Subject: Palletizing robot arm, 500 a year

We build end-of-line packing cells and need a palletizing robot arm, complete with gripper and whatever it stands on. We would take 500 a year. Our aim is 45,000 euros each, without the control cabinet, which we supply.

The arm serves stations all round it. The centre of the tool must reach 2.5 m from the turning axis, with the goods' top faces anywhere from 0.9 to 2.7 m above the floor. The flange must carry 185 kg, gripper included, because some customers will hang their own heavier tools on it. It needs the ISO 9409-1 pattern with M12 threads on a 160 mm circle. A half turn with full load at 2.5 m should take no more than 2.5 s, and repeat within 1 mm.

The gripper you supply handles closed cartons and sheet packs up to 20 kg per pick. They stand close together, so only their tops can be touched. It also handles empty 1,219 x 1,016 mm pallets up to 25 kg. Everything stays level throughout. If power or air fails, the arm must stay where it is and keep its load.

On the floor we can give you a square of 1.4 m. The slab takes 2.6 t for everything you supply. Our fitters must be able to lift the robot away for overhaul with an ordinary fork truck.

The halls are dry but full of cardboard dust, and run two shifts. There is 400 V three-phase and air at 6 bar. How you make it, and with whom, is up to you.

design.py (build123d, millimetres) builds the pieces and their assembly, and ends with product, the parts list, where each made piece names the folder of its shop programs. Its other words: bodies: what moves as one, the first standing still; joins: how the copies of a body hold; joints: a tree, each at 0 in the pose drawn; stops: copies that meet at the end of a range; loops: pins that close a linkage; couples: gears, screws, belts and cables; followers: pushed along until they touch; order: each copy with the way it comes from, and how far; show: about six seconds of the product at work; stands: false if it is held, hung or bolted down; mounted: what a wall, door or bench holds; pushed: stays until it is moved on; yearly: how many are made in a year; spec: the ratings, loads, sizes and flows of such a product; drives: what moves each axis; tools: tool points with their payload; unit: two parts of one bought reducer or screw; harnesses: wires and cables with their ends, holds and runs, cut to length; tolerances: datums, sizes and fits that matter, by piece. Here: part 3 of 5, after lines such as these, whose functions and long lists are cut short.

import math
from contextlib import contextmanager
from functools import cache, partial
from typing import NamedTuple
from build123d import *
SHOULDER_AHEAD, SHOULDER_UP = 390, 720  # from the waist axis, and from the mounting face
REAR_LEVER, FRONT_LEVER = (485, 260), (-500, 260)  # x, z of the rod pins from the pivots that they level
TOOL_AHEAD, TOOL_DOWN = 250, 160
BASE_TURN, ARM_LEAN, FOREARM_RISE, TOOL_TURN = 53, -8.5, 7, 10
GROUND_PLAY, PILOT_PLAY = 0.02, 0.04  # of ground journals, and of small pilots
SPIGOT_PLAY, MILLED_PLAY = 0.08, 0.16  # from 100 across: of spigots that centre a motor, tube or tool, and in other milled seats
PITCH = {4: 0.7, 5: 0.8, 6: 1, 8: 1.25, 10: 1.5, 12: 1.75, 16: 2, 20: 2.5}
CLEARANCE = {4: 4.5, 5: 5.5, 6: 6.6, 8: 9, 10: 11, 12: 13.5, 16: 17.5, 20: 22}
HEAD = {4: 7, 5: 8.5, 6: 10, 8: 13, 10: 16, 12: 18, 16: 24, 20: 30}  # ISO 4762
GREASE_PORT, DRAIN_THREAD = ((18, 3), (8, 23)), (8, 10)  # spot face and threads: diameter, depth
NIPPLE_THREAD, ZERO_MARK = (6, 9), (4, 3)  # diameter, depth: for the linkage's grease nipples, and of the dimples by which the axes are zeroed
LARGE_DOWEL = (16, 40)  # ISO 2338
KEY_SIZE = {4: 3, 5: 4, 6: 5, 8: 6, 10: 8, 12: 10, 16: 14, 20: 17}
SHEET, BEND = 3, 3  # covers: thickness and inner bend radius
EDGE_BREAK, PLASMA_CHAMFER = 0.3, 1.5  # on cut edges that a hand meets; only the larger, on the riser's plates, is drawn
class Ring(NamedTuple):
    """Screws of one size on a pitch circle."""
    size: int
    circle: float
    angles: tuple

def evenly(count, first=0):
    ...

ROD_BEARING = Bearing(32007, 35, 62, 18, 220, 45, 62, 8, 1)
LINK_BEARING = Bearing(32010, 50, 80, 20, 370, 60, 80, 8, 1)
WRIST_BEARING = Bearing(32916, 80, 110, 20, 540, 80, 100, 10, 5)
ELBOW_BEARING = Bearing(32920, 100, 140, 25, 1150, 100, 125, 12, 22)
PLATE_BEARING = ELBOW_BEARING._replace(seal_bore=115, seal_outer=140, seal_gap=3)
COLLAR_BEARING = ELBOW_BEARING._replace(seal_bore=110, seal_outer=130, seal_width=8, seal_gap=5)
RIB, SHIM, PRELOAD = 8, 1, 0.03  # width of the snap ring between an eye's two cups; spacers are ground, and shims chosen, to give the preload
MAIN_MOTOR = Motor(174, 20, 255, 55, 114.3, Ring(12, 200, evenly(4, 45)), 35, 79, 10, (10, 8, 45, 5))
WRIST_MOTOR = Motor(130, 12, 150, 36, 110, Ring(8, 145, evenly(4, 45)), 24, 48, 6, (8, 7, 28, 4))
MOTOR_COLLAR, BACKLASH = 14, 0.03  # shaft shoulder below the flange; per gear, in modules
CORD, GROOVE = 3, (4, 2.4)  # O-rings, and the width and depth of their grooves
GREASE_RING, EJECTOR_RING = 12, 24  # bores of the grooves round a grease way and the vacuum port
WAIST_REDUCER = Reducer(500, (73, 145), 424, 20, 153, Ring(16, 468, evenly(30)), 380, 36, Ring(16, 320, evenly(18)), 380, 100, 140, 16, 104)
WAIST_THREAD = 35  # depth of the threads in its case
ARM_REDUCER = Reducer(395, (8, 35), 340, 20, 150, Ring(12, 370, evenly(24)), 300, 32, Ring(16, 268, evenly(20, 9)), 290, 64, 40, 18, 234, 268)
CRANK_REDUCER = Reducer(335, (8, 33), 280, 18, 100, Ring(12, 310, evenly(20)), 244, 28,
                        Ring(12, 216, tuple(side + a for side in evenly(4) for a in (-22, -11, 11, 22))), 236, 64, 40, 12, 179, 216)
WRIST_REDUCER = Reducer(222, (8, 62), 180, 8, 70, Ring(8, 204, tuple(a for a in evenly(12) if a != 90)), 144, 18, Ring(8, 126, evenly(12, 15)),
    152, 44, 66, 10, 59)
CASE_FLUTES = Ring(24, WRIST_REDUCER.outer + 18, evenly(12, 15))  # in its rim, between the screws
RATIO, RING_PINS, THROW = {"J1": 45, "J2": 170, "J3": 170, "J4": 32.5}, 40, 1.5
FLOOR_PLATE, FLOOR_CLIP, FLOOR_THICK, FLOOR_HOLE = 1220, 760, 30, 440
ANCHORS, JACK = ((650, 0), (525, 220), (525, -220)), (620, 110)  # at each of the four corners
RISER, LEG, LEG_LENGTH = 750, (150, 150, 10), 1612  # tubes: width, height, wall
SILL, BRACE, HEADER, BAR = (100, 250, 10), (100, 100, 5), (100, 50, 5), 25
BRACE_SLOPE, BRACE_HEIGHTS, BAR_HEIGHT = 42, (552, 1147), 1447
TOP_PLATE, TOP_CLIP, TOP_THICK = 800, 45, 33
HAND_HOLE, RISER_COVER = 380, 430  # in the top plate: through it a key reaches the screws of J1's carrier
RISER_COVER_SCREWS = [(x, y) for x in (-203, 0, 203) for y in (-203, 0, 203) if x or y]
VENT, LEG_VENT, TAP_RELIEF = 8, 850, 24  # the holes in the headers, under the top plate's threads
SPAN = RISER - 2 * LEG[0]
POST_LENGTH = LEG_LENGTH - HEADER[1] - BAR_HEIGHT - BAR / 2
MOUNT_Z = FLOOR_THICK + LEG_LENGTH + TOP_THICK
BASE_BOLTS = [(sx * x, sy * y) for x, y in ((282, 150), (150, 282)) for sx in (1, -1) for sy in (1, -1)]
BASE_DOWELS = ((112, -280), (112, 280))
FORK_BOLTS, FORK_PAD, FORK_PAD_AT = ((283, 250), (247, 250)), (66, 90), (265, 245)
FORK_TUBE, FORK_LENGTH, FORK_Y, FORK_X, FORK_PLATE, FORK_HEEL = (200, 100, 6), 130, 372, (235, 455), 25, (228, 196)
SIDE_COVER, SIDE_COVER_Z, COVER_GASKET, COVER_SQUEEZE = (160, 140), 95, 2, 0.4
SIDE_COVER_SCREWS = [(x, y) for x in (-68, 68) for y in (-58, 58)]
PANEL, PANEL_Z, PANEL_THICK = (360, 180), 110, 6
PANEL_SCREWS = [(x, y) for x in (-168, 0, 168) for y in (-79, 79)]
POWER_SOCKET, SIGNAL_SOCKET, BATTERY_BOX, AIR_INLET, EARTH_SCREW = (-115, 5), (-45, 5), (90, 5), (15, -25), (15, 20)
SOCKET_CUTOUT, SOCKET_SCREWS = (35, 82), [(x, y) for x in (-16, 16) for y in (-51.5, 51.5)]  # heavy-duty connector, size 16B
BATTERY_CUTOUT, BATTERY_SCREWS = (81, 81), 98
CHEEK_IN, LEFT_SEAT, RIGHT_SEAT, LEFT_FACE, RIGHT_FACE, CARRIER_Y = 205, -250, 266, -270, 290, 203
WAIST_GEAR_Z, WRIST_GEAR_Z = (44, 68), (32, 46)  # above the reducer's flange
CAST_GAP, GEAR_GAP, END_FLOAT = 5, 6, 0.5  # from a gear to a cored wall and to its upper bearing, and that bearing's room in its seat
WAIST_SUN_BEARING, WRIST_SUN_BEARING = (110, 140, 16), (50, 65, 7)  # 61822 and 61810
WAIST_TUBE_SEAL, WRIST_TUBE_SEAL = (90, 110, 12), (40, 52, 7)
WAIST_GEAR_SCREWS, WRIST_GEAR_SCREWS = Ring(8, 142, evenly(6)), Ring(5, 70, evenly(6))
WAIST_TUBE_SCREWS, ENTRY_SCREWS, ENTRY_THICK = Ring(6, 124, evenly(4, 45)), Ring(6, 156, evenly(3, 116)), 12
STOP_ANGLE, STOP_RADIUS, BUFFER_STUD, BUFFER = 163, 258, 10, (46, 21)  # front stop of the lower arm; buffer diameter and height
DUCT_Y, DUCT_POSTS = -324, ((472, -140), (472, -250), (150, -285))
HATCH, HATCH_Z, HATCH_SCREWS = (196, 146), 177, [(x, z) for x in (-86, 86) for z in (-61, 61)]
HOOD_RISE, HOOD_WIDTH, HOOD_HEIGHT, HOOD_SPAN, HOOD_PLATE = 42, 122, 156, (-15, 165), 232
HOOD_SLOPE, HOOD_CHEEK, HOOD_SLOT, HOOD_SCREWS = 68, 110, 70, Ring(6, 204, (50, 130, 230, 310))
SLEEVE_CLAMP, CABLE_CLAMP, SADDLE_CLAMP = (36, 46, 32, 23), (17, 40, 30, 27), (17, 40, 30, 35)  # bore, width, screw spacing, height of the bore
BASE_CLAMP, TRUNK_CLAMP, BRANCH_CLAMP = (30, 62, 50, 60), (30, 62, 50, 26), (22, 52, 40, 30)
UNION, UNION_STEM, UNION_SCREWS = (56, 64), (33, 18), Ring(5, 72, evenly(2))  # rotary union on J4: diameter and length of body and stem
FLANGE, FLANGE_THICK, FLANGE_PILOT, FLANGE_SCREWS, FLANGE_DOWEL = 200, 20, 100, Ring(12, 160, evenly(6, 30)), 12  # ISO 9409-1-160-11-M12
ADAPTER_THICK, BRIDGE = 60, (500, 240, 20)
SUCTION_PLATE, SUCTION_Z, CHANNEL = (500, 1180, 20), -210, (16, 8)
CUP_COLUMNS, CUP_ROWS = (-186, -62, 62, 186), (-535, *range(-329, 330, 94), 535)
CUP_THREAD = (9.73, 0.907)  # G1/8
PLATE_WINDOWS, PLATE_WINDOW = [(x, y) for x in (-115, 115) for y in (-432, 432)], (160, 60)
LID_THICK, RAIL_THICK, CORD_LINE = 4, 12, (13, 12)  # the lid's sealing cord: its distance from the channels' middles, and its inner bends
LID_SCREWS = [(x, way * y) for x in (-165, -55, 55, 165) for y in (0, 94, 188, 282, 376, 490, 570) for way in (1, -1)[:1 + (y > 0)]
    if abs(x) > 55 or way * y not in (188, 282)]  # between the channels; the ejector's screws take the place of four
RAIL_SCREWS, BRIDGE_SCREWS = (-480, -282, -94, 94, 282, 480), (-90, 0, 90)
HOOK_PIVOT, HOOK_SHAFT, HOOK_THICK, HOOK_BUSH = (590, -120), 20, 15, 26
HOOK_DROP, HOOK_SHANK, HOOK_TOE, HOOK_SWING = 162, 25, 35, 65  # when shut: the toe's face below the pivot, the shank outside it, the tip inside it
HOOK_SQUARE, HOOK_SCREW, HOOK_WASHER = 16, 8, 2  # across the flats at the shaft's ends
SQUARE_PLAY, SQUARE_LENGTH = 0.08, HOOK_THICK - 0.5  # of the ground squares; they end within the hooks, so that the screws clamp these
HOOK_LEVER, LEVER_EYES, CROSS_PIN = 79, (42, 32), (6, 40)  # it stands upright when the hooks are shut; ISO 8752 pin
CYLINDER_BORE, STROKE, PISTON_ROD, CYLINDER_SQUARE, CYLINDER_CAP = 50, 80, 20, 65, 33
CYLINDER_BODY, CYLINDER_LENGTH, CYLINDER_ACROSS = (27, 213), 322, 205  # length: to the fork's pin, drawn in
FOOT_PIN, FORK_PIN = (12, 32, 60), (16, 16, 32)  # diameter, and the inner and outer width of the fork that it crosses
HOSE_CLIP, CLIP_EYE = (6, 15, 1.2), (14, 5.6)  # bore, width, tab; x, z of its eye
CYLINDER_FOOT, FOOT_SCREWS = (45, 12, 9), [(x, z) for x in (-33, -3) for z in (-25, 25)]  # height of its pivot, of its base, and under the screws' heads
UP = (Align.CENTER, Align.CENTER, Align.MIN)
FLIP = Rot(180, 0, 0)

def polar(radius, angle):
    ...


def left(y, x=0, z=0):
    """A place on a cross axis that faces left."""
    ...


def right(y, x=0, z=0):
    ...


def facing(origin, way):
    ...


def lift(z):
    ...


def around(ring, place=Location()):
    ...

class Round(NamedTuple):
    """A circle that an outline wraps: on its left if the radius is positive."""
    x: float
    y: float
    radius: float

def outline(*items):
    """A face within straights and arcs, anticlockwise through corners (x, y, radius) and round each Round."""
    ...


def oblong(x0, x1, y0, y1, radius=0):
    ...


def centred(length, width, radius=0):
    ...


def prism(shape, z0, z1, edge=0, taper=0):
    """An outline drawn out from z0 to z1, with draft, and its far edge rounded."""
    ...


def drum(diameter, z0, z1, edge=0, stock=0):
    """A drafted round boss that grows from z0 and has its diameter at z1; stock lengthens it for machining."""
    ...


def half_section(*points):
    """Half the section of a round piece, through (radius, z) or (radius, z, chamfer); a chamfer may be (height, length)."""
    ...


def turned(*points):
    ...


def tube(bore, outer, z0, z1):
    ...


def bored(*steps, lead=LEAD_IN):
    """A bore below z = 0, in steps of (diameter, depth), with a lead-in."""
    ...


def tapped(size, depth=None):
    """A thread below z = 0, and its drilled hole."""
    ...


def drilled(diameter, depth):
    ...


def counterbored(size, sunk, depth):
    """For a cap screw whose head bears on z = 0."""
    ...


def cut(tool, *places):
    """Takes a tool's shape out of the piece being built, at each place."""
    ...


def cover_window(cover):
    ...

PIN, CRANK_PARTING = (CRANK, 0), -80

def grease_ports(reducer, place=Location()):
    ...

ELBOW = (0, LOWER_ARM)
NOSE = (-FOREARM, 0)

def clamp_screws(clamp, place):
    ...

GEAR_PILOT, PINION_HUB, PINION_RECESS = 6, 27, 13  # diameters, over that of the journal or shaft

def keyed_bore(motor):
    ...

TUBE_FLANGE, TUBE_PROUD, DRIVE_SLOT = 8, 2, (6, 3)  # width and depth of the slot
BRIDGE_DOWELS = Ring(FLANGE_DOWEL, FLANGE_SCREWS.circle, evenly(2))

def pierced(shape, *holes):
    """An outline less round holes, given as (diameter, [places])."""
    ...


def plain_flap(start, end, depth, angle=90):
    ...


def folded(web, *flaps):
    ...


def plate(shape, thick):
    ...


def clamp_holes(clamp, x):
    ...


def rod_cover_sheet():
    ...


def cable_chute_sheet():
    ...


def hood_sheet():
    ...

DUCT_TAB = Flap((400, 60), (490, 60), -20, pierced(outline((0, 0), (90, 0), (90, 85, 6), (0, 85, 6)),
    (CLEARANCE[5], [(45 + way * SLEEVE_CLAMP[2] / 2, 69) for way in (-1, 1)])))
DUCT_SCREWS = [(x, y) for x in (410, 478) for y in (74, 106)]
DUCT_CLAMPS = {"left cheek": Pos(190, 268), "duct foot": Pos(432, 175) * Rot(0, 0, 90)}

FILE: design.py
def turret_duct_sheet():
    """Seen from the turret: y points down."""
    web = pierced(outline(DUCT_TAB.start, DUCT_TAB.end, (490, 280), (458, 312), (136, 312), (136, 245), (400, 245, 4)),
        (CLEARANCE[6], [(x, -z) for x, z in DUCT_POSTS]), (5, DUCT_SCREWS),
        (CLEARANCE[5], [hole for place in DUCT_CLAMPS.values() for hole in clamp_screws(CABLE_CLAMP, place)]))
    return web, plain_flap((490, 66), (490, 276), 65), plain_flap((140, 245), (350, 245), 39), plain_flap((454, 312), (140, 312), 65)


def duct_bracket_sheet():
    """Screwed on the duct's upper end; its tab leads the conduit outward."""
    (x0, _), (x1, _), end = DUCT_TAB.start, DUCT_TAB.end, DUCT_SCREWS[-1][1] + 10
    return pierced(outline(DUCT_TAB.start, DUCT_TAB.end, (x1, end, 5), (x0, end, 5)), (CLEARANCE[5], DUCT_SCREWS)), DUCT_TAB


def make_rod_cover():
    return folded(*rod_cover_sheet())


def make_cable_chute():
    return folded(*cable_chute_sheet())


def make_hood():
    return folded(*hood_sheet())


def make_turret_duct():
    return folded(*turret_duct_sheet())


def make_duct_bracket():
    return folded(*duct_bracket_sheet())


def make_hood_plate():
    """It is open toward the hood's mouth, so that the hood slides over the laid harness from the side."""
    with BuildPart() as disc:
        with BuildSketch() as blank:
            Circle(HOOD_PLATE / 2)
            Circle(HOOD_WIDTH / 2 - 1, mode=Mode.SUBTRACT)
            Rectangle(HOOD_PLATE, HOOD_SLOT, align=(Align.MIN, Align.CENTER), mode=Mode.SUBTRACT)
            fillet(blank.vertices().filter_by(lambda corner: corner.X > 0), 5)
            with Locations(*around(HOOD_SCREWS)):
                Circle(CLEARANCE[HOOD_SCREWS.size] / 2, mode=Mode.SUBTRACT)
        extrude(amount=SHEET)
    return disc.part


def make_hatch():
    return plate(pierced(RectangleRounded(*HATCH, 12), (CLEARANCE[6], HATCH_SCREWS), clamp_holes(CABLE_CLAMP, 0)), SHEET)


def pair(at, spacing):
    return [(at[0], at[1] + way * spacing / 2) for way in (-1, 1)]


PANEL_THREADS = [(x + across, y + along) for x, y in (POWER_SOCKET, SIGNAL_SOCKET) for across, along in SOCKET_SCREWS] + pair(BATTERY_BOX, BATTERY_SCREWS)


def make_connector_panel():
    with BuildSketch() as blank:
        RectangleRounded(*PANEL, 6)
        with Locations(POWER_SOCKET, SIGNAL_SOCKET):
            RectangleRounded(*SOCKET_CUTOUT, 2, mode=Mode.SUBTRACT)
        with Locations(BATTERY_BOX):
            RectangleRounded(*BATTERY_CUTOUT, 2, mode=Mode.SUBTRACT)
    return plate(pierced(blank.sketch, (CLEARANCE[6], PANEL_SCREWS), (4, PANEL_THREADS), (6, [EARTH_SCREW]), (CUP_THREAD[0], [AIR_INLET])), PANEL_THICK)


def make_side_cover():
    return plate(pierced(centred(*SIDE_COVER, 6), (CLEARANCE[6], SIDE_COVER_SCREWS), clamp_holes(BASE_CLAMP, 0)), PANEL_THICK)


def cover_gasket(cover, holes):
    with BuildSketch() as frame:
        RectangleRounded(*cover, 6)
        add(cover_window(cover), mode=Mode.SUBTRACT)
    return plate(pierced(frame.sketch, (CLEARANCE[6], holes)), COVER_GASKET)


def make_panel_gasket():
    return cover_gasket(PANEL, PANEL_SCREWS)


def make_side_gasket():
    return cover_gasket(SIDE_COVER, SIDE_COVER_SCREWS)


def make_front_fork_plate():
    """It carries up to 8 kN on the forks: 120 MPa across its screws."""
    x, y = FORK_X[0], FORK_Y + FORK_TUBE[0] / 2
    return plate(pierced(outline((*FORK_HEEL, 8), (x + 70, FORK_HEEL[1], 8), (x + 70, y - 30, 8), (x - 57, y - 30, 8), (x - 57, 262, 8)),
        (CLEARANCE[16], FORK_BOLTS)), FORK_PLATE)


def make_rear_fork_plate():
    x, y = FORK_X[1], FORK_Y + FORK_TUBE[0] / 2
    return plate(pierced(outline((*FORK_HEEL, 8), (x - 60, FORK_HEEL[1], 8), (x + 50, 290, 8), (x + 50, y - 30, 8), (x - 60, y - 30, 8), (212, 300, 8)),
        (CLEARANCE[16], FORK_BOLTS)), FORK_PLATE)


# ======================================================================= Riser and fork pockets
def box_tube(section, length, vent=None, mitre=0):
    """EN 10219 hollow section along Z, about its middle."""
    width, height, wall = section
    with BuildPart() as bar:
        with BuildSketch():
            RectangleRounded(width, height, 2 * wall)
            RectangleRounded(width - 2 * wall, height - 2 * wall, wall, mode=Mode.SUBTRACT)
        extrude(amount=length / 2 + width, both=True)
        for way in (-1, 1):
            split(bisect_by=Plane((0, 0, way * length / 2), z_dir=Vector(-math.tan(math.radians(mitre)), 0, 1) * -way))
        if vent is not None:
            cut(drilled(VENT, wall), facing((width / 2, 0, vent), (1, 0, 0)))
    return bar.part


BRACE_LENGTH = SPAN / math.cos(math.radians(BRACE_SLOPE))


def make_leg():
    return box_tube(LEG, LEG_LENGTH, LEG_VENT - LEG_LENGTH / 2)

def make_sill():
    return box_tube(SILL, SPAN, 0)


TAP_RELIEFS = [right(HEADER[1] / 2, (RISER - LEG[0]) / 2 - x, y) for x, y in BASE_BOLTS[:2]]


def make_header():
    with BuildPart() as header:
        add(box_tube(HEADER, SPAN, 0))
        cut(drilled(TAP_RELIEF, HEADER[2]), *TAP_RELIEFS)
    return header.part


def make_brace():
    return box_tube(BRACE, BRACE_LENGTH, 0, BRACE_SLOPE)


def make_fork_pocket():
    return box_tube(FORK_TUBE, FORK_LENGTH)


def square_bar(length):
    with BuildPart() as bar:
        Box(BAR, BAR, length)
    return bar.part


def make_cross_bar():
    return square_bar(SPAN)


def make_post():
    return square_bar(POST_LENGTH)


ANCHOR_PLACES = [Rot(0, 0, a) * Pos(at) for a in evenly(4) for at in ANCHORS]
JACK_PLACES = [Rot(0, 0, a) * Pos(JACK) for a in evenly(4)]


def floor_plate_outline():
    with BuildSketch() as blank:
        Rectangle(FLOOR_PLATE, FLOOR_PLATE, rotation=45)
        Rectangle(2 * FLOOR_CLIP, 2 * FLOOR_CLIP, mode=Mode.INTERSECT)
        Circle(FLOOR_HOLE / 2, mode=Mode.SUBTRACT)
    return blank.face()


def make_floor_plate():
    with BuildPart() as floor:
        extrude(floor_plate_outline(), FLOOR_THICK)
        chamfer(floor.faces().sort_by(Axis.Z)[-1].edges(), PLASMA_CHAMFER)
        with Locations(*ANCHOR_PLACES):
            Hole(CLEARANCE[20] / 2)
        with Locations(*JACK_PLACES):
            Hole(20 / 2)
    return floor.part


def top_plate_outline():
    with BuildSketch() as blank:
        Rectangle(TOP_PLATE, TOP_PLATE)
        chamfer(blank.vertices(), TOP_CLIP)
        RectangleRounded(HAND_HOLE, HAND_HOLE, 60, mode=Mode.SUBTRACT)
    return blank.face()


def make_top_plate():
    with BuildPart() as top:
        extrude(top_plate_outline(), TOP_THICK)
        chamfer(top.faces().filter_by(Axis.Z).edges(), PLASMA_CHAMFER)
        with Locations(*BASE_BOLTS):
            Hole(20 / 2)
        cut(drilled(LARGE_DOWEL[0], LARGE_DOWEL[1] / 2), *[Pos(x, y, TOP_THICK) for x, y in BASE_DOWELS])
        cut(tapped(6), *[Pos(at) * FLIP for at in RISER_COVER_SCREWS])
    return top.part


def make_riser_cover():
    return plate(pierced(centred(RISER_COVER, RISER_COVER, 10), (CLEARANCE[6], RISER_COVER_SCREWS)), SHEET)


# ======================================================================= Gripper
HOSE_HOLE, BRIDGE_HOLE = 50, 70
BRIDGE_Z = -ADAPTER_THICK - BRIDGE[2]
LID_Z = SUCTION_Z + SUCTION_PLATE[2]
EJECTOR_AT, EJECTOR_PORT = (0, 235), 20
EJECTOR_SCREWS = [(EJECTOR_AT[0] + x, EJECTOR_AT[1] + y) for x in (-40, 40) for y in (-47, 47)]
# In a rail's plane: x along the gripper, y up, z across it
RAIL_PLANES = [Rot(0, 0, a) * Location(Plane.YZ) for a in (0, 180)]
OPEN_PIN = Vector(HOOK_PIVOT) + Vector(polar(HOOK_LEVER, 90 + HOOK_SWING))
CYLINDER_SLOPE = math.degrees(math.asin((OPEN_PIN.Y - LID_Z - LID_THICK - CYLINDER_FOOT[0]) / CYLINDER_LENGTH))
FOOT_PLACE = Pos(OPEN_PIN - Vector(polar(CYLINDER_LENGTH, CYLINDER_SLOPE))) * lift(CYLINDER_ACROSS)


def foot_screws(place, height):
    """On a cylinder's foot, so high above its underside."""
    return [place * facing((x, height - CYLINDER_FOOT[0], z), (0, 1, 0)) for x, z in FOOT_SCREWS]


FOOT_HOLES, FOOT_THREAD = [tuple(hole.position)[:2] for side in RAIL_PLANES for hole in foot_screws(side * FOOT_PLACE, 0)], (8, 14)


def make_adapter():
    pilot = (FLANGE_PILOT - SPIGOT_PLAY) / 2
    with BuildPart() as adapter:
        with BuildSketch(Plane.XZ):
            add(half_section((HOSE_HOLE / 2, -ADAPTER_THICK, 1), (FLANGE / 2 - 5, -ADAPTER_THICK, 1), (FLANGE / 2 - 5, 0, 1), (pilot, 0), (pilot, 6, 1),
                (HOSE_HOLE / 2, 6, 1)))
        revolve(axis=Axis.Z)
        with Locations(*around(FLANGE_SCREWS)):
            Hole(CLEARANCE[FLANGE_SCREWS.size] / 2)
        with Locations(*around(BRIDGE_DOWELS)):
            Hole(FLANGE_DOWEL / 2)
    return adapter.part


def edge_holes(along, z):
    return [facing((way * SUCTION_PLATE[0] / 2, y, z), (way, 0, 0)) for way in (-1, 1) for y in along]


def make_bridge():
    with BuildPart() as bridge:
        Box(*BRIDGE, align=UP)
        Hole(BRIDGE_HOLE / 2)
        with Locations(*around(FLANGE_SCREWS)):
            Hole(CLEARANCE[FLANGE_SCREWS.size] / 2)
        with Locations(*around(BRIDGE_DOWELS)):
            Hole(FLANGE_DOWEL / 2)
        cut(tapped(8), *edge_holes(BRIDGE_SCREWS, BRIDGE[2] / 2))
    return bridge.part


def channel_lines():
    """One vacuum channel down the middle, and one across each row of cups."""
    return [((0, CUP_ROWS[0]), (0, CUP_ROWS[-1]))] + [((CUP_COLUMNS[0], y), (CUP_COLUMNS[-1], y)) for y in CUP_ROWS]


def cord_line(outward=0):
    """Round all the channels."""
    distance, bend = CORD_LINE[0] + outward, CORD_LINE[1] - outward
    half = [item for y in CUP_ROWS for item in ((distance, y - distance, bend), Round(CUP_COLUMNS[-1], y, distance), (distance, y + distance, bend))][1:-1]
    return outline(*half, *[Round(-item.x, -item.y, distance) if isinstance(item, Round) else (-item[0], -item[1], bend) for item in half])


def suction_outline(*holes):
    with BuildSketch() as blank:
        Rectangle(*SUCTION_PLATE[:2])
        with Locations(*PLATE_WINDOWS):
            RectangleRounded(*PLATE_WINDOW, 12, mode=Mode.SUBTRACT)
    return pierced(blank.sketch, *holes)


def make_suction_plate():
    thick = SUCTION_PLATE[2]
    with BuildPart() as suction:
        extrude(suction_outline(), thick)
        with BuildSketch(Plane.XY.offset(thick)):
            for start, end in channel_lines():
                SlotCenterPoint((Vector(start) + Vector(end)) / 2, end, CHANNEL[0])
        extrude(amount=-CHANNEL[1], mode=Mode.SUBTRACT)
        with BuildSketch(Plane.XY.offset(thick)):
            add(cord_line(GROOVE[0] / 2))
            add(cord_line(-GROOVE[0] / 2), mode=Mode.SUBTRACT)
        extrude(amount=-GROOVE[1], mode=Mode.SUBTRACT)
        with Locations(*[(x, y) for x in CUP_COLUMNS for y in CUP_ROWS]):
            Hole(CUP_THREAD[0] / 2)
        cut(tapped(6), *[Pos(x, y, thick) for x, y in LID_SCREWS + EJECTOR_SCREWS])
        cut(tapped(*FOOT_THREAD), *[Pos(x, y, thick) for x, y in FOOT_HOLES])
        cut(tapped(8), *edge_holes(RAIL_SCREWS, thick / 2))
    return suction.part


def make_lid():
    """It is screwed down metal to metal; the cord's 2 N a millimetre ask 360 N of each screw."""
    return plate(suction_outline((CLEARANCE[6], LID_SCREWS + EJECTOR_SCREWS), (CLEARANCE[FOOT_THREAD[0]], FOOT_HOLES), (EJECTOR_PORT, [EJECTOR_AT])), LID_THICK)


RAIL_HOLES = [(y, SUCTION_Z + SUCTION_PLATE[2] / 2) for y in RAIL_SCREWS] + [(y, BRIDGE_Z + BRIDGE[2] / 2) for y in BRIDGE_SCREWS]
HOOK_PIVOTS = [(way * HOOK_PIVOT[0], HOOK_PIVOT[1]) for way in (-1, 1)]


def make_rail():
    """A pierced truss; x lies along the gripper and y up."""
    low, high, (y, z) = SUCTION_Z, -ADAPTER_THICK, HOOK_PIVOT
    half = [(620, low, 40), Round(700, low + 30, 24), (y + 50, z - 30, 15), Round(y, z, 25), (y - 50, z - 26, 20), (150, high, 60)]
    other = [type(c)(-c[0], *c[1:]) if isinstance(c, Round) else (-c[0], *c[1:]) for c in reversed(half)]
    floor = low + 30
    windows = (((14, floor), (130, floor), (130, high - 30), (14, high - 30)), ((158, floor), (280, floor), (158, high - 22)),
               ((306, floor), (306, high - 54), (200, high - 32)), ((330, floor), (440, floor), (330, high - 58)),
               ((470, floor + 2), (520, floor + 2), (520, high - 96), (400, high - 72)))
    with BuildPart() as rail:
        with BuildSketch():
            add(outline(*half, *other))
            for corners in windows:
                add([outline(*[(way * x, y, 6) for x, y in corners[::way]]) for way in (-1, 1)], mode=Mode.SUBTRACT)
        extrude(amount=RAIL_THICK)
        with Locations(*RAIL_HOLES):
            Hole(CLEARANCE[8] / 2)
        with Locations(*HOOK_PIVOTS):
            Hole(HOOK_BUSH / 2)
    return rail.part


HOOK_HUB = 23
HOOK_OUT = SUCTION_PLATE[0] / 2 + RAIL_THICK + 3.2  # the hooks clear the flanges of the bushes


def hook_outline():
    """Shut, its toe lies level 36 below the cups' lips and 55 under the end deck board of a 1219 pallet (ISO 6780)."""
    heel = (HOOK_DROP - 6, HOOK_SHANK + 18)
    return pierced(outline(Round(0, 0, HOOK_HUB), (110, HOOK_SHANK, 30), (HOOK_DROP, HOOK_SHANK, 4), (HOOK_DROP, -HOOK_TOE, 3), (HOOK_DROP + 8, -HOOK_TOE, 3),
        Round(*heel, 22)), (14, [heel]))


def make_hook():
    with BuildPart() as hook:
        with BuildSketch():
            add(hook_outline())
            Rectangle(HOOK_SQUARE, HOOK_SQUARE, mode=Mode.SUBTRACT)
        extrude(amount=HOOK_THICK)
    return hook.part


def cross_hole(diameter, z):
    return facing((0, diameter / 2, z), (0, 1, 0))


SHAFT_FLATS = [Rot(0, 0, a) * Location(Plane(((HOOK_SQUARE - SQUARE_PLAY) / 2, 0, way * HOOK_OUT), (0, 0, way), (1, 0, 0)))
    for a in evenly(4) for way in (-1, 1)]  # at their shoulders; x points to the shaft's end


def make_hook_shaft():
    """Its square ends clock both hooks, and a screw in each holds the hook against the shoulder."""
    end = HOOK_OUT + SQUARE_LENGTH
    with BuildPart() as shaft:
        Cylinder((HOOK_SHAFT - PILOT_PLAY) / 2, 2 * end)
        chamfer(shaft.edges().filter_by(GeomType.CIRCLE), 1)
        cut(prism(oblong(0, SQUARE_LENGTH, -HOOK_SHAFT / 2, HOOK_SHAFT / 2), 0, HOOK_SHAFT / 2), *SHAFT_FLATS)
        cut(tapped(HOOK_SCREW), lift(end), FLIP * lift(end))
        cut(drilled(CROSS_PIN[0], HOOK_SHAFT), cross_hole(HOOK_SHAFT, CYLINDER_ACROSS))
    return shaft.part


def hook_lever_outline():
    hub, eye = LEVER_EYES
    return outline(Round(0, 0, hub / 2), Round(-HOOK_LEVER, 0, eye / 2))


def make_hook_lever():
    with BuildPart() as lever:
        extrude(hook_lever_outline(), HOOK_THICK)
        Hole(HOOK_SHAFT / 2)
        with Locations((-HOOK_LEVER, 0)):
            Hole(FORK_PIN[0] / 2)
        cut(drilled(CROSS_PIN[0], LEVER_EYES[0]), cross_hole(LEVER_EYES[0], HOOK_THICK / 2))
    return lever.part


# ======================================================================= Bought: fasteners, bearings and seals
@cache
def make_screw(size, length):
    with BuildPart() as screw:
        add(turned((0, -length), (size / 2, -length, 0.6), (size / 2, 0), (HEAD[size] / 2, 0), (HEAD[size] / 2, size, size / 10), (0, size)))
        with BuildSketch(Plane.XY.offset(size)):
            RegularPolygon(KEY_SIZE[size] / 2, 6, major_radius=False)
        extrude(amount=-0.55 * size, mode=Mode.SUBTRACT)
    return screw.part


def hexagon(across, z0, z1, shank=None, bore=None):
    with BuildPart() as body:
        with BuildSketch(Plane.XY.offset(z0)):
            RegularPolygon(across / 2, 6, major_radius=False)
        extrude(amount=z1 - z0)
        if shank:
            add(shank)
        if bore:
            cut(bore)
    return body.part


def make_key(motor):
    width, height, length, sunk = motor.key
    with BuildPart() as key:
        with BuildSketch(Plane.YZ.offset(motor.shaft / 2 - sunk)):
            with Locations((0, -(MOTOR_COLLAR + motor.shaft_length) / 2)):
                SlotOverall(length, width, rotation=90)
        extrude(amount=height)
    return key.part


def make_bearing_cup(b):
    """Its back lies on z = 0, the cone's back on z = width."""
    radius, room = b.bore / 2, (b.outer - b.bore) / 2
    return turned((radius + 0.6 * room, 0), (b.outer / 2, 0, 1), (b.outer / 2, 0.78 * b.width), (radius + 0.85 * room, 0.78 * b.width))


def make_bearing_cone(b):
    """Inner ring, with the rollers and their cage as one band."""
    radius, room, w = b.bore / 2, (b.outer - b.bore) / 2, b.width
    race = lambda z: radius + room * (0.6 + 0.25 * z / (0.78 * w)) - 0.04
    return turned((radius, 0, 0.5), (radius + 0.25 * room, 0), (race(2), 2), (race(0.76 * w), 0.76 * w),
        (radius + 0.48 * room, 0.85 * w), (radius + 0.48 * room, w), (radius, w, 1))


def make_ball_race(sizes, inner):
    bore, outer, width = sizes
    middle, room = (bore + outer) / 4, (outer - bore) / 2
    with BuildPart() as race:
        add(tube(bore, bore + 0.6 * room, 0, width) if inner else tube(outer - 0.6 * room, outer, 0, width))
        with Locations(lift(width / 2)):
            Torus(middle, 0.3 * room + (0 if inner else 0.04), mode=Mode.ADD if inner else Mode.SUBTRACT)
    return race.part


def make_lip_seal(bore, outer, width):
    """The lip is drawn free, a little under the shaft's size; the rim lacks the oversize by which it is pressed in"""
    r, room = bore / 2, (outer - bore) / 2
    return turned(*[(r + a * room, b * width) for a, b in ((0.2, 0), (1, 0), (1, 0.9), (0.93, 1), (0.75, 1), (0.75, 0.3), (0.35, 0.3), (0.35, 0.9), (0.2, 0.9),
        (-0.09, 0.7), (-0.09, 0.6), (0.2, 0.3))])


def make_o_ring(bore):
    """Drawn free, on the floor of its face groove below z = 0; it is squeezed by a fifth."""
    with BuildPart() as ring:
        with Locations(lift(CORD / 2 - GROOVE[1])):
            Torus((bore + GROOVE[0]) / 2, CORD / 2)
    return ring.part


def make_lid_cord():
    path = (lift(CORD / 2 - GROOVE[1]) * cord_line()).outer_wire()
    with BuildPart() as cord:
        with BuildSketch(Plane(path @ 0, z_dir=path % 0)):
            Circle(CORD / 2)
        sweep(path=path)
    return cord.part


def ring_groove(bore):
    return tube(bore, bore + 2 * GROOVE[0], -GROOVE[1], 0)


def make_buffer():
    return turned((0, -12), (BUFFER_STUD / 2, -12, 0.8), (BUFFER_STUD / 2, 0), (BUFFER[0] / 2, 0), (BUFFER[0] / 2, BUFFER[1], 3), (0, BUFFER[1]))


def make_grease_nipple(size):
    return hexagon(size + 2, 0, 5, turned((0, -7), (size / 2, -7, 0.6), (size / 2, 1), (2.4, 1), (2.4, 10), (3.25, 11), (3.25, 13), (2, 15), (0, 15)), tube(0, 2, -7, 15))


def make_relief_valve():
    """Its poppet and spring are drawn shut, as one with the body"""
    size = NIPPLE_THREAD[0]
    return hexagon(size + 2, 0, 4.5, turned((0, -7), (size / 2, -7, 0.6), (size / 2, 6, 0.6), (0, 6)), tube(0, 3.5, -7, 4.5))


def make_cable_clamp(clamp, through):
    """It stands on z = 0 and the bundle runs along x; its two halves and their rubber liner are one solid"""
    bore, width, spacing, height = clamp
    with BuildPart() as block:
        Box(30, width, clamp_top(clamp), align=UP)
        fillet(block.edges().filter_by(Axis.X), 2.5)
        with Locations(lift(height)):
            Cylinder(bore / 2, 30, rotation=(0, 90, 0), mode=Mode.SUBTRACT)
        cut(drilled(CLEARANCE[5], 100) if through else drilled(5, 10), *clamp_screws(clamp, FLIP))
    return block.part


def make_hose_clip():
    """About its screw; the hose runs along y. Band and rubber liner are one solid"""
    bore, width, tab = HOSE_CLIP
    with BuildPart() as clip:
        add([prism(oblong(-width / 2, CLIP_EYE[0], -width / 2, width / 2, 3), 0, tab), right(0, *CLIP_EYE) * tube(bore, 2 * CLIP_EYE[1] - tab, -width / 2, width / 2)])
        Hole(CLEARANCE[6] / 2)
    return clip.part


def clamp_top(clamp):
    return 10 * math.ceil((clamp[3] + clamp[0] / 2 + 4) / 10)


# ======================================================================= Bought: servo motors (flange on z = 0, shaft toward -z, sockets toward -y)
def motor_room(m):
    return round(0.86 * m.square)


def motor_sockets(m):
    """Mouths of the power socket and of the encoder socket."""
    return Pos(0, -m.square / 2 - 18, m.length - 32) * Rot(90, 0, 0), Pos(0, -0.26 * m.square - 20, m.length + m.cap - 13) * Rot(90, 0, 0)


def cap_screws(m):
    """Under their heads, sunk in the red cap."""
    return around(Ring(4, round(0.78 * m.square), evenly(4, 45)), lift(m.length + m.cap // 2 - 4))


def make_motor_screw(m):
    return make_screw(4, m.cap // 2 + 4)


def make_motor_case(m):
    with BuildPart() as case:
        with BuildSketch() as flange:
            Rectangle(m.square, m.square)
            chamfer(flange.vertices(), m.square / 16)
        extrude(amount=m.flange)
        with BuildSketch():
            RegularPolygon(m.square / 2 - 1, 8, major_radius=False, rotation=22.5)
        extrude(amount=m.length)
        with BuildSketch(*[Plane.XY.offset(round(share * m.length)) for share in (0.2, 0.62)]):  # seams between front shield, stator and brake
            Rectangle(m.square, m.square)
            RegularPolygon(m.square / 2 - 2, 8, major_radius=False, rotation=22.5, mode=Mode.SUBTRACT)
        extrude(amount=1.5, mode=Mode.SUBTRACT)
        cut(make_motor_screw(m), *cap_screws(m))
        add(turned((0, -5), ((m.pilot - PILOT_PLAY) / 2, -5, 0.5), ((m.pilot - PILOT_PLAY) / 2, 0), (0, 0)))
        add(motor_sockets(m)[0] * prism(centred(44, 44, 5), -20, 0, 2))
        add([tube(0, motor_room(m), m.flange, m.length - 12), tube(0, m.shaft + 33, -5, m.length), FLIP * ring_groove(round(m.pilot) + 6)], mode=Mode.SUBTRACT)
        cut(drilled(CLEARANCE[m.screws.size], m.flange), *around(m.screws, lift(m.flange)))
    return case.part


def make_motor_stator(m):
    """Laminated stack with its end windings."""
    outer, inner, z0, z1 = motor_room(m) / 2, m.square / 4 + 1, m.flange + 3, 0.7 * m.length
    return turned((inner + 3, z0, 4), (outer - 6, z0, 4), (outer - 6, z0 + 16), (outer, z0 + 16), (outer, z1 - 16), (outer - 6, z1 - 16), (outer - 6, z1, 4),
        (inner + 3, z1, 4),
                  (inner + 3, z1 - 16), (inner, z1 - 16), (inner, z0 + 16), (inner + 3, z0 + 16))


def make_motor_rotor(m):
    journal, magnets, z0, z1 = m.shaft / 2 + 2.5, m.square / 4, m.flange + 19, 0.7 * m.length - 16
    with BuildPart() as rotor:
        add(turned((0, -m.shaft_length), (m.shaft / 2, -m.shaft_length, 1), (m.shaft / 2, -MOTOR_COLLAR), (journal, -MOTOR_COLLAR), (journal, z0),
            (magnets, z0), (magnets, z1), (journal, z1),
                   (journal, m.length - 1), (5, m.length - 1), (5, m.length + 14), (0, m.length + 14)))
        cut(make_key(m))
        cut(drilled(m.end_thread, 24), lift(-m.shaft_length) * FLIP)
    return rotor.part


def make_motor_brake(m):
    return tube(m.shaft + 6, motor_room(m) - 10, 0.7 * m.length + 4, m.length - 12)


def make_motor_bearing(m):
    return tube(m.shaft + 5.1, m.shaft + 33, 0, 10)


def make_motor_encoder(m):
    return turned((5.5, m.length), (m.square / 4 - 2, m.length), (m.square / 4 - 2, m.length + m.cap - 8, 2), (0, m.length + m.cap - 8), (0, m.length + 16),
        (5.5, m.length + 16))


def make_motor_cap(m):
    with BuildPart() as cap:
        with BuildSketch(Plane.XY.offset(m.length)):
            RegularPolygon(m.square / 2 - 1, 8, major_radius=False, rotation=22.5)
        extrude(amount=m.cap // 2)
        chamfer(cap.faces().sort_by(Axis.Z)[-1].edges(), 5)
        add(drum(0.56 * m.square, m.length, m.length + m.cap, 5))
        add(motor_sockets(m)[1] * prism(oblong(-18, 18, -12, 10, 3), -26, 0))
        cut(tube(0, m.square / 2, m.length, m.length + m.cap - 4))
        cut(counterbored(4, 4, m.cap), *cap_screws(m))
    return cap.part


# ======================================================================= Bought: cycloidal reducers (carrier's face on z = 0)
def tiers(r):
    """Heights of front bearing, two discs and rear bearing, and the case's end."""
    return [r.carrier_plate + 2 + (r.length - r.carrier_plate - 2) * k / 4 for k in range(5)]


def crank_circle(r):
    return Ring(round((r.ring - r.bore) / 10), (r.ring + r.bore) / 2, evenly(3))


def case_grip(r):
    return min(r.flange[1] - r.flange[0] - r.case_screws.size - 1, 38)


def carrier_top(r):
    """Above the case's flange."""
    return r.length - r.flange[1]


def drain_port(r):
    """The upright reducers let their grease out here, from below the lower main bearing."""
    return right(r.outer / 2, 0, r.flange[0] + 12)


def make_reducer_case(r):
    (f0, f1), seal, pilot, z = r.flange, r.carrier / 2 + 8, (r.pilot - PILOT_PLAY) / 2, tiers(r)
    with BuildPart() as case:
        add([tube(0, r.outer, f0, f1), tube(0, 2 * pilot, 8, f1 + r.pilot_length), tube(0, r.pilot - 18, f1, r.length)])
        add([tube(0, 2 * seal, 0, z[0]), tube(0, r.ring, 0, r.length + r.pilot_length), lift(f1) * ring_groove(r.pilot + 4)], mode=Mode.SUBTRACT)
        if r.grease_circle:  # a drawn cover keeps the grease round the spur gears
            end = r.length + r.spur_width + 3
            add([tube(r.pilot - 20, r.pilot - 16, r.length - 10, end), tube(0, r.pilot - 16, end, end + 2)])
        else:
            cut(bored(DRAIN_THREAD, (6, r.outer / 2 - seal + 3), lead=0), drain_port(r))
            cut(Pos(0, seal + 1) * tube(0, 5, 18, f0 + 13))
        cut(Pos(-r.outer / 2, 0) * tube(0, 2, f0, f1))  # zero mark
        with Locations(lift(z[1])), PolarLocations(r.ring / 2, RING_PINS):
            Cylinder(r.ring / 80, z[3] - z[1], align=UP)
        if r is WAIST_REDUCER:
            cut(drilled(r.case_screws.size, WAIST_THREAD), *around(r.case_screws, lift(f1)))
        else:
            cut(counterbored(r.case_screws.size, f1 - f0 - case_grip(r), case_grip(r)),
                *[place * FLIP for place in around(r.case_screws, lift(f1 - case_grip(r)))])
        if r is WRIST_REDUCER:
            cut(tube(0, CASE_FLUTES.size, f0, f1), *around(CASE_FLUTES))
    return case.part


def make_reducer_carrier(r, sun_bearing=None):
    z, cranks, journal = tiers(r), crank_circle(r), 0.88 * r.ring
    with BuildPart() as carrier:
        add([tube(r.bore, r.carrier - PILOT_PLAY, 0, r.carrier_plate), tube(r.bore, journal, 0, z[1]), tube(r.bore, journal, z[3], z[4])])
        add([place * tube(0, 1.6 * cranks.size, z[1], z[3]) for place in around(cranks, Rot(0, 0, 60))])  # posts through the discs
        cut(tube(0, cranks.size, z[0], z[4]), *around(cranks))
        cut(tube(0, r.carrier_screws.size, 0, r.carrier_plate - 2), *around(r.carrier_screws))
        cut(ring_groove(r.face_ring), FLIP)
        if sun_bearing:
            cut(bored(sun_bearing[1:]), lift(r.length))
            cut(drilled(sun_bearing[1] - 6, sun_bearing[2] + 1), lift(r.length))
        else:
            near, far = grease_ports(r)  # grease enters before the discs, and leaves from the spur gears through a post
            add([near * tube(0, 8, 0, z[1]), far * tube(0, 8, 0, r.carrier_plate - 6), Pos(-cranks.circle / 2, 0) * tube(0, 8, r.carrier_plate - 14, z[4]),
                facing((-r.grease_circle / 2, 0, r.carrier_plate - 10), (-1, 0, 0)) * drilled(6, (r.grease_circle - cranks.circle) / 2)], mode=Mode.SUBTRACT)
            cut(ring_groove(GREASE_RING), *grease_ports(r, FLIP))
        if r is WAIST_REDUCER:
            cut(tube(0, WAIST_TUBE_SCREWS.size, 0, 16), *around(WAIST_TUBE_SCREWS))
    return carrier.part


def make_reducer_disc(r):
    """One lobe fewer than the ring has pins; the lobes are drawn clear of the pins"""
    z, cranks, lobes = tiers(r), crank_circle(r), RING_PINS - 1
    tip = r.ring / 2 - r.ring / 80 - THROW - 0.3
    with BuildPart() as disc:
        with BuildSketch(Plane.XY.offset(z[1] + 0.5)):
            with Locations((THROW, 0)):
                Circle(tip)
                with PolarLocations(tip + r.ring / 100, lobes):
                    Circle(r.ring / 45, mode=Mode.SUBTRACT)
                Circle(r.bore / 2 + 2 * THROW, mode=Mode.SUBTRACT)
                with PolarLocations(cranks.circle / 2, 6):
                    Circle(0.8 * cranks.size + 2 * THROW, mode=Mode.SUBTRACT)
        extrude(amount=z[2] - z[1] - 1)
    return disc.part


def make_reducer_crank(r):
    """Eccentric shaft with its spur gear, whose teeth aren't drawn."""
    z, cranks = tiers(r), crank_circle(r)
    with BuildPart() as crank:
        add([tube(0, cranks.size, z[0], z[4] + 2), tube(0, cranks.circle - r.sun - 1, z[4] + 2, z[4] + 2 + r.spur_width)])
        add([Pos(way * THROW, 0) * tube(0, 1.6 * cranks.size + 4 * THROW, z[k], z[k + 1]) for k, way in ((1, 1), (2, -1))])
    return crank.part


def make_reducer_bearing(r):
    z = tiers(r)
    return tube(0.88 * r.ring + 0.1, r.ring, 0, z[1] - z[0] - 1)


INPUT_GRIP = 30


def make_input_gear(r, reach):
    """On the motor's shaft; reach is from the motor's flange to the carrier's face."""
    m, end = MAIN_MOTOR, -reach - r.length - 2 - r.spur_width
    with BuildPart() as gear:
        add([tube(0, r.bore - 3, -m.shaft_length - 20, -MOTOR_COLLAR), tube(0, r.sun, end, -m.shaft_length)])
        keyed_bore(m)
        cut(counterbored(m.end_thread, -end, INPUT_GRIP), lift(-m.shaft_length - INPUT_GRIP) * FLIP)
    return gear.part


def make_sun_sleeve(r, bearing, seal, gear_z, screws):
    """The hollow reducer's input, from the top of the case's flange."""
    inner, journal, width, z = seal[0] / 2 + 2, bearing[0] / 2, bearing[2], carrier_top(r)
    pilot, shoulder = journal + (GEAR_PILOT - PILOT_PLAY) / 2, gear_z[1] + GEAR_GAP
    with BuildPart() as sleeve:
        add(turned((inner, z - width), (journal, z - width, 0.5), (journal, z), (journal + 2, z), (journal + 2, z + 1.5), (r.sun / 2, z + 1.5),
            (r.sun / 2, gear_z[0] - 11), (screws.circle / 2 + 8, gear_z[0] - 11),
                   (screws.circle / 2 + 8, gear_z[0]), (pilot, gear_z[0]), (pilot, shoulder, 1), (journal, shoulder),
                   (journal, shoulder + width, 0.5), (inner, shoulder + width)))
        cut(drilled(screws.size, 11), *around(screws, lift(gear_z[0])))
    return sleeve.part


# ======================================================================= Bought: sockets, battery and pneumatics
SOCKET, SOCKET_INSERT, SOCKET_FLANGE, SOCKET_HEIGHT, PLUG_HEIGHT = (43, 93), (34, 80), 5, 29, 76
PLUG_GLAND = left(-68, 0, SOCKET_HEIGHT + 45)


def make_socket():
    """Heavy-duty bulkhead housing, size 16B, with its contact insert."""
    with BuildPart() as socket:
        add([prism(centred(SOCKET[0], 113, 4), 0, SOCKET_FLANGE), prism(centred(*SOCKET, 5), 0, SOCKET_HEIGHT)])
        cut(prism(centred(*SOCKET_INSERT, 3), 0, 20))
        with Locations(*SOCKET_SCREWS):
            Hole(CLEARANCE[4] / 2)
    return socket.part


def make_plug():
    """Its hood has a side entry, toward -y."""
    with BuildPart() as plug:
        add(prism(centred(*SOCKET, 6), SOCKET_HEIGHT, SOCKET_HEIGHT + PLUG_HEIGHT, 5))
        add(PLUG_GLAND * hexagon(36, -28, 0))
    return plug.part


def make_battery_box():
    with BuildPart() as box:
        add([prism(centred(92, 112, 6), 0, SOCKET_FLANGE), prism(centred(80, 80, 5), -56, 18, 3)])
        with Locations(*pair((0, 0), BATTERY_SCREWS)):
            Hole(CLEARANCE[4] / 2)
    return box.part


def make_air_inlet():
    return hexagon(17, 0, 8, turned((0, -14), (CUP_THREAD[0] / 2, -14, 0.5), (CUP_THREAD[0] / 2, 1), (8, 1), (8, 24, 1), (0, 24)), tube(0, 6, -14, 24))


def make_cup_fitting():
    return hexagon(14, -5, 0, turned((0, -12), (4, -12), (4, -1), (CUP_THREAD[0] / 2, -1), (CUP_THREAD[0] / 2, 7.5, 0.5), (0, 7.5)), tube(0, 4, -12, 8))


def make_suction_cup():
    outside = [(6.4, -5), (6.4, -12), (18.4, -19), (18.4, -20.5), (11.2, -27), (20, -36)]
    return turned(*[(r - 2.4, z) for r, z in outside], *reversed(outside))


UNION_PORTS = [facing((-UNION[0] / 2 - 2, 0, z), (-1, 0, 0)) for z in (26, 50)]  # air and signals


def make_union_stator():
    diameter, height = UNION
    with BuildPart() as stator:
        add([turned((0, 0), (diameter / 2, 0), (diameter / 2, height, 2), (0, height)), prism(centred(UNION_SCREWS.circle + 14, 20, 8), 0, 6)])
        add([place * tube(0, 18, -8, 0) for place in UNION_PORTS])
        cut(bored((WRIST_TUBE_SEAL[0] + 2, 7), (24, height - 6), lead=0), FLIP)
        with Locations(*around(UNION_SCREWS)):
            Hole(CLEARANCE[UNION_SCREWS.size] / 2)
    return stator.part


def make_union_rotor():
    """Its stem slides into the wrist tube, and its two dogs into the tube's slot."""
    stem, end, collar, shaft = (UNION_STEM[0] - MILLED_PLAY) / 2, TUBE_PROUD - UNION_STEM[1], WRIST_TUBE_SEAL[0] / 2, (24 - PILOT_PLAY) / 2
    with BuildPart() as rotor:
        add(turned((0, end), (stem, end, 1), (stem, TUBE_PROUD), (collar, TUBE_PROUD), (collar, 6.8), (shaft, 6.8), (shaft, UNION[1] - 7), (0, UNION[1] - 7)))
        add(prism(centred(2 * collar - 2, DRIVE_SLOT[0] - MILLED_PLAY), TUBE_PROUD - DRIVE_SLOT[1] + 0.3, TUBE_PROUD))
    return rotor.part


EJECTOR = (64, 140, 62)


def make_ejector():
    width, length, height = EJECTOR
    with BuildPart() as unit:
        add([prism(centred(96, 112, 5), 0, 4), prism(oblong(-width / 2, width / 2, -length / 2, length / 2, 6), 0, height, 3)])
        add(Pos(0, 35) * drum(40, height, height + 30, 4))  # silencer
        add([tube(0, EJECTOR_PORT, 0, 30), FLIP * ring_groove(EJECTOR_RING)], mode=Mode.SUBTRACT)
        with Locations(*[(x - EJECTOR_AT[0], y - EJECTOR_AT[1]) for x, y in EJECTOR_SCREWS]):
            Hole(CLEARANCE[6] / 2)
    return unit.part


CYLINDER_CAPS = (CYLINDER_BODY[0], CYLINDER_BODY[1] - CYLINDER_CAP)
CHECK_VALVES = [Pos(x + CYLINDER_CAP / 2, 0, -CYLINDER_SQUARE / 2) * FLIP for x in CYLINDER_CAPS]
CYLINDER_PORTS = [valve * facing((-16, 0, 14), (-1, 0, 0)) for valve in CHECK_VALVES]
ALONG_X, PISTON_ROOM = Location(Plane.YZ), (CYLINDER_CAPS[0] + CYLINDER_CAP, CYLINDER_CAPS[1])
E_CLIPS = {FOOT_PIN: (9, 18.5, 1.1), FORK_PIN: (12, 23, 1.3)}  # DIN 6799: groove, outside, thickness


def make_cylinder_barrel():
    """It lies along x from its rear pivot; swivel flange, caps and check valves are one solid with it"""
    (pin, gap, width), (back, front), side = FOOT_PIN, CYLINDER_BODY, CYLINDER_SQUARE
    with BuildPart() as barrel:
        with Locations(ALONG_X):
            add([prism(centred(side, side, 8), x, x + CYLINDER_CAP) for x in CYLINDER_CAPS])
            add([prism(centred(side - 2, side - 2, 12), back - 11, front), tube(0, 40, front, front + 27)])
        ear = outline(Round(0, 0, pin), (back - 10, -pin), (back - 10, pin))
        add([prism(ear, way * gap / 2, way * width / 2) for way in (-1, 1)])
        add([valve * tube(0, 20, 0, 36) for valve in CHECK_VALVES] + [port * drilled(13, 16) for port in CYLINDER_PORTS])
        cut(tube(0, CYLINDER_BORE, *PISTON_ROOM) + tube(0, PISTON_ROD, PISTON_ROOM[1], front + 27), ALONG_X)
        Hole(pin / 2)
    return barrel.part


def make_cylinder_rod():
    """Drawn in, with its piston, lock nut and ISO 8140 fork as one solid"""
    (pin, gap, width), end = FORK_PIN, CYLINDER_LENGTH
    with BuildPart() as rod:
        with Locations(ALONG_X):
            add([tube(0, CYLINDER_BORE - SPIGOT_PLAY, PISTON_ROOM[0], PISTON_ROOM[1] - STROKE), tube(0, PISTON_ROD - SPIGOT_PLAY, PISTON_ROOM[0], end - 4 * pin)])
            add([hexagon(24, end - 4.5 * pin, end - 4 * pin), tube(0, 26, end - 4 * pin, end - 2 * pin)])
        add(prism(outline((end - 2.5 * pin, -width / 2), Round(end + 3, 0, width / 2), (end - 2.5 * pin, width / 2)), -width / 2, width / 2))
        with Locations((end, 0)):
            Box(4 * pin, width, gap, mode=Mode.SUBTRACT)
            Hole(pin / 2)
    return rod.part


def make_cylinder_foot():
    """About its pivot; y is up."""
    (height, thick, grip), (pin, gap, _), (back, front) = CYLINDER_FOOT, FOOT_PIN, (FOOT_SCREWS[0][0] - 7.5, FOOT_SCREWS[-1][0] + 7.5)
    with BuildPart() as foot:
        extrude(oblong(back, front, -height, thick - height), CYLINDER_SQUARE / 2, both=True)
        extrude(outline((back, thick - height), (front, thick - height), Round(0, 0, pin + 1)), gap / 2 - 0.2, both=True)
        Hole(pin / 2)
        cut(tube(0, 16, 0, thick) + drilled(CLEARANCE[FOOT_THREAD[0]], grip), *foot_screws(Location(), grip))
    return foot.part


def make_clip_pin(sizes):
    """About the middle of its fork; the head lies toward -z."""
    (pin, _, width), (groove, _, thick) = sizes, E_CLIPS[sizes]
    radius, half, neck = (pin - SPIGOT_PLAY) / 2, width / 2, width / 2 + thick + 0.1
    return turned((0, -half - 3), (radius + 3, -half - 3, 0.5), (radius + 3, -half), (radius, -half), (radius, half), (groove / 2, half), (groove / 2, neck),
        (radius, neck), (radius, neck + 3, 0.8), (0, neck + 3))


def make_e_clip(groove, outer, thick):
    with BuildPart() as clip:
        add(tube(groove, outer, 0, thick))
        Box(outer, 0.85 * groove, thick, align=(Align.MIN, Align.CENTER, Align.MIN), mode=Mode.SUBTRACT)
    return clip.part


def level(place):
    return Pos(place.position)


def side_view(at):
    return Pos(at[0], 0, at[1])


LEAN, RISE = Rot(0, -ARM_LEAN, 0), Rot(0, FOREARM_RISE, 0)
GROUND = Rot(0, 0, BASE_TURN)
FRAME = {"base": GROUND * lift(MOUNT_Z), "turret": Pos(-SHOULDER_AHEAD, 0, MOUNT_Z + SHOULDER_UP)}
FRAME["lower arm"], FRAME["crank"] = FRAME["turret"] * LEAN, FRAME["turret"] * RISE
FRAME["elbow plate"] = level(FRAME["lower arm"] * side_view(ELBOW))
FRAME["forearm"] = FRAME["elbow plate"] * RISE
FRAME["rear link"] = level(FRAME["crank"] * side_view(PIN)) * LEAN
FRAME["rear rod"] = FRAME["turret"] * side_view(REAR_LEVER) * LEAN
FRAME["front rod"] = FRAME["elbow plate"] * side_view(FRONT_LEVER) * RISE
FRAME["wrist"] = level(FRAME["forearm"] * side_view(NOSE))
FRAME["tool"] = FRAME["wrist"] * Pos(-TOOL_AHEAD, 0, -TOOL_DOWN) * Rot(0, 0, TOOL_TURN)


def point(place, *offset):
    return [round(v, 3) for v in (place * Pos(*offset) if offset else place).position]

def way_of(place, way=(0, 0, 1)):
    return [round(v, 6) for v in (place * Pos(way)).position - place.position]


# ======================================================================= List of pieces
YELLOW, WHITE, GREY, BLACK, RED = "#e8c010 paint", "#e4e0d4 paint", "#38383a paint", "#1c1c1e paint", "#c0282e plastic"
PIECES, SHAPES = {}, {}


def made(material, finish, *names):
    for name in names:
        folder = name.lower().replace(" ", "_")
        PIECES[name], SHAPES[name] = {"folder": folder, "material": material, "finish": finish}, globals()["make_" + folder]


def bought(name, sold_as, shape, material=None, finish=None, grams=None, threads=None, **more):
    given = {"bought": sold_as, "material": material, "finish": finish, "grams": grams, "threads": threads, **more}
    PIECES[name], SHAPES[name] = {key: value for key, value in given.items() if value}, shape


def o_ring(label, groove):
    bought(f"{label} O-ring", f"O-ring {groove + 1} x {CORD}, NBR", partial(make_o_ring, groove), "rubber NBR", "black rubber", math.ceil(groove / 40))


def threads_at(size, depth, places, male=False, pitch=None):
    return [{"male": male, "d": size, "pitch": pitch or PITCH[size], "from": point(p), "to": point(p, 0, 0, -depth)} for p in places]


made("mild steel S235", WHITE, "Floor plate", "Top plate", "Leg", "Sill", "Header", "Brace", "Cross bar", "Post", "Riser cover")
made("structural steel S355", GREY, "Fork pocket", "Front fork plate", "Rear fork plate", "Connector panel", "Side cover")
made("wear steel 450 HB", "blackened steel", "Stop lever")
made("structural steel S355", "zinc steel", "Hook lever")
made("ductile iron", GREY, "Base")
made("ductile iron", YELLOW, "Turret", "Left motor plate", "Right motor plate", "Lower arm", "Crank", "Rear link", "Forearm", "Rear rod", "Front rod")
made("aluminium A356", YELLOW, "Elbow plate", "Wrist housing")
made("alloy steel 42CrMo4", "blackened steel", "Link pin", "Link sleeve", "Root pin", "Root sleeve", "Rod pin", "Elbow shaft", "Elbow stub",
    "Elbow spacer", "Elbow collar", "Wrist stub", "Rod spacer", "Link spacer", "Plate spacer", "Rod snap ring", "Link snap ring", "Plate snap ring",
    "Wrist tube", "Stop bush")
made("alloy steel 42CrMo4", "nickel", "Hook shaft")
made("steel C45", "blackened steel", "Waist tube", "Tool flange", "End washer", "Pinion washer")
made("aluminium 6061-T6", BLACK, "Rod cap", "Wrist cap", "Elbow cap")
made("structural steel S355", YELLOW, "Rod cover", "Cable chute", "Hood", "Hood cheek", "Hood plate", "Turret duct", "Duct bracket", "Hatch", "Stop dog")
made("aluminium 6061-T6", "aluminium", "Adapter", "Bridge", "Suction plate", "Lid", "Rail", "Hook")
made("rubber NBR", "black rubber", "Panel gasket", "Side gasket")
made("acetal (POM)", "black plastic", "Cable entry")

for label, b in (("Rod", ROD_BEARING), ("Link", LINK_BEARING), ("Wrist", WRIST_BEARING), ("Elbow", ELBOW_BEARING)):
    sold_as = f"taper roller bearing {b.number}, {b.bore} x {b.outer} x {b.width}"
    bought(f"{label} bearing cup", sold_as, partial(make_bearing_cup, b), "bearing steel 100Cr6", "ground steel", round(0.35 * b.grams))
    bought(f"{label} bearing cone", sold_as, partial(make_bearing_cone, b), "bearing steel 100Cr6", "ground steel", round(0.65 * b.grams))
for label, b in (("Wrist", WRIST_BEARING), ("Elbow", ELBOW_BEARING)):
    bought(f"{label} shim", f"shim ring DIN 988 {b.bore} x {b.bore + 20} x {SHIM}", partial(tube, b.bore + 0.1, b.bore + 20, 0, SHIM), "spring steel",
        "steel", b.bore // 4)
for label, sizes in (("Rod", ROD_BEARING.seal), ("Link", LINK_BEARING.seal), ("Wrist", WRIST_BEARING.seal), ("Elbow", ELBOW_BEARING.seal),
        ("Plate", PLATE_BEARING.seal), ("Collar", COLLAR_BEARING.seal), ("J1 tube", WAIST_TUBE_SEAL), ("J4 tube", WRIST_TUBE_SEAL)):
    bought(f"{label} seal", "rotary shaft seal {} x {} x {}, type A, NBR".format(*sizes), partial(make_lip_seal, *sizes), "rubber NBR",
        "black rubber", sizes[1] // 2)
for label, number, sizes, grams in (("J1", 61822, WAIST_SUN_BEARING, 500), ("J4", 61810, WRIST_SUN_BEARING, 52)):
    for ring in ("inner", "outer"):
        bought(f"{label} gear bearing {ring} ring", "ball bearing {} C3, {} x {} x {}".format(number, *sizes), partial(make_ball_race, sizes, ring == "inner"),
            "bearing steel 100Cr6", "ground steel", grams // 2)

SERVO = "AC servo motor 400 V {} kW continuous, {} N m at stall, peak {} N m, 4000 rpm at most, with 90 V spring brake and absolute encoder"
for label, m, sold_as, grams in (("Main motor", MAIN_MOTOR, SERVO.format(5.5, 40, 115), 35000), ("Wrist motor", WRIST_MOTOR, SERVO.format(2.5, 8, 32), 10000)):
    for part, shape, material, finish, share in (("case", make_motor_case, "aluminium A380", BLACK, 0.17),
        ("stator", make_motor_stator, "electrical steel M270-35A", "copper", 0.38),
                                                 ("rotor", make_motor_rotor, "steel C45", "ground steel", 0.23),
                                                 ("brake", make_motor_brake, "steel C45", "zinc steel", 0.18),
                                                 ("bearing", make_motor_bearing, "bearing steel 100Cr6", "ground steel", 0.005),
                                                 ("encoder", make_motor_encoder, "PC", "green plastic", 0.015),
                                                 ("cap", make_motor_cap, "PA6-GF30", RED, 0.015)):
        bought(f"{label} {part}", sold_as, partial(shape, m), material, finish, round(share * grams),
            threads_at(m.end_thread, 24, [lift(-m.shaft_length) * FLIP]) if part == "rotor" else None)
    bought(f"{label} screw", sold_as, partial(make_motor_screw, m), "bolt steel 23MnB4", "zinc steel")
    bought(f"{label} seal", sold_as, partial(make_lip_seal, m.shaft + 5, m.shaft + 33, 6), "rubber FKM", "black rubber", 20)
    bought(f"{label} key", "parallel key DIN 6885 A {} x {} x {}".format(*m.key), partial(make_key, m), "steel C45", "steel", m.key[2] // 2)
    o_ring(label, round(m.pilot) + 6)

SUN_BEARINGS = {WAIST_REDUCER: WAIST_SUN_BEARING, WRIST_REDUCER: WRIST_SUN_BEARING}
for axis, r, sold_as, grams, sun, sun_threads in (
        ("J1", WAIST_REDUCER, f"hollow cycloidal reducer, ratio {RATIO['J1']}, 3900 N m, peak 9800 N m, tilting moment 25000 N m", 105000,
         partial(make_sun_sleeve, WAIST_REDUCER, WAIST_SUN_BEARING, WAIST_TUBE_SEAL, WAIST_GEAR_Z, WAIST_GEAR_SCREWS),
         threads_at(8, 11, around(WAIST_GEAR_SCREWS, lift(WAIST_GEAR_Z[0])))),
        ("J2", ARM_REDUCER, f"cycloidal reducer, ratio {RATIO['J2']}, 7000 N m, peak 17500 N m", 92000,
        partial(make_input_gear, ARM_REDUCER, RIGHT_FACE - CARRIER_Y), None),
        ("J3", CRANK_REDUCER, f"cycloidal reducer, ratio {RATIO['J3']}, 4900 N m, peak 12200 N m", 48000,
        partial(make_input_gear, CRANK_REDUCER, -LEFT_FACE - CARRIER_Y), None),
        ("J4", WRIST_REDUCER, f"hollow cycloidal reducer, ratio {RATIO['J4']}, 490 N m, peak 1200 N m", 14600,
         partial(make_sun_sleeve, WRIST_REDUCER, WRIST_SUN_BEARING, WRIST_TUBE_SEAL, WRIST_GEAR_Z, WRIST_GEAR_SCREWS),
         threads_at(5, 11, around(WRIST_GEAR_SCREWS, lift(WRIST_GEAR_Z[0]))))):
    carrier_threads = threads_at(r.carrier_screws.size, r.carrier_plate - 2,
        around(r.carrier_screws, FLIP)) + (threads_at(6, 16, around(WAIST_TUBE_SCREWS, FLIP)) if r is WAIST_REDUCER else [])
    flange_threads = None if r.grease_circle else threads_at(*DRAIN_THREAD, [drain_port(r)])
    if r is WAIST_REDUCER:
        flange_threads += threads_at(r.case_screws.size, WAIST_THREAD, around(r.case_screws, lift(r.flange[1])))
    for part, shape, finish, share, threads in (("case", partial(make_reducer_case, r), "blackened steel", 0.31, flange_threads),
        ("carrier", partial(make_reducer_carrier, r, SUN_BEARINGS.get(r)), "steel", 0.39, carrier_threads),
                                                ("disc", partial(make_reducer_disc, r), "ground steel", 0.087, None),
                                                ("eccentric", partial(make_reducer_crank, r), "ground steel", 0.012, None),
                                                ("bearing", partial(make_reducer_bearing, r), "ground steel", 0.03, None),
                                                ("input gear", sun, "ground steel", 0.03, sun_threads)):
        bought(f"{axis} reducer {part}", sold_as, shape, "alloy steel 42CrMo4", finish, round(share * grams), threads)
    bought(f"{axis} reducer seal", sold_as, partial(make_lip_seal, r.carrier, r.carrier + 16, 8), "rubber FKM", "black rubber", r.carrier // 3)
    o_ring(f"{axis} case", r.pilot + 4)
    o_ring(f"{axis} carrier", r.face_ring)
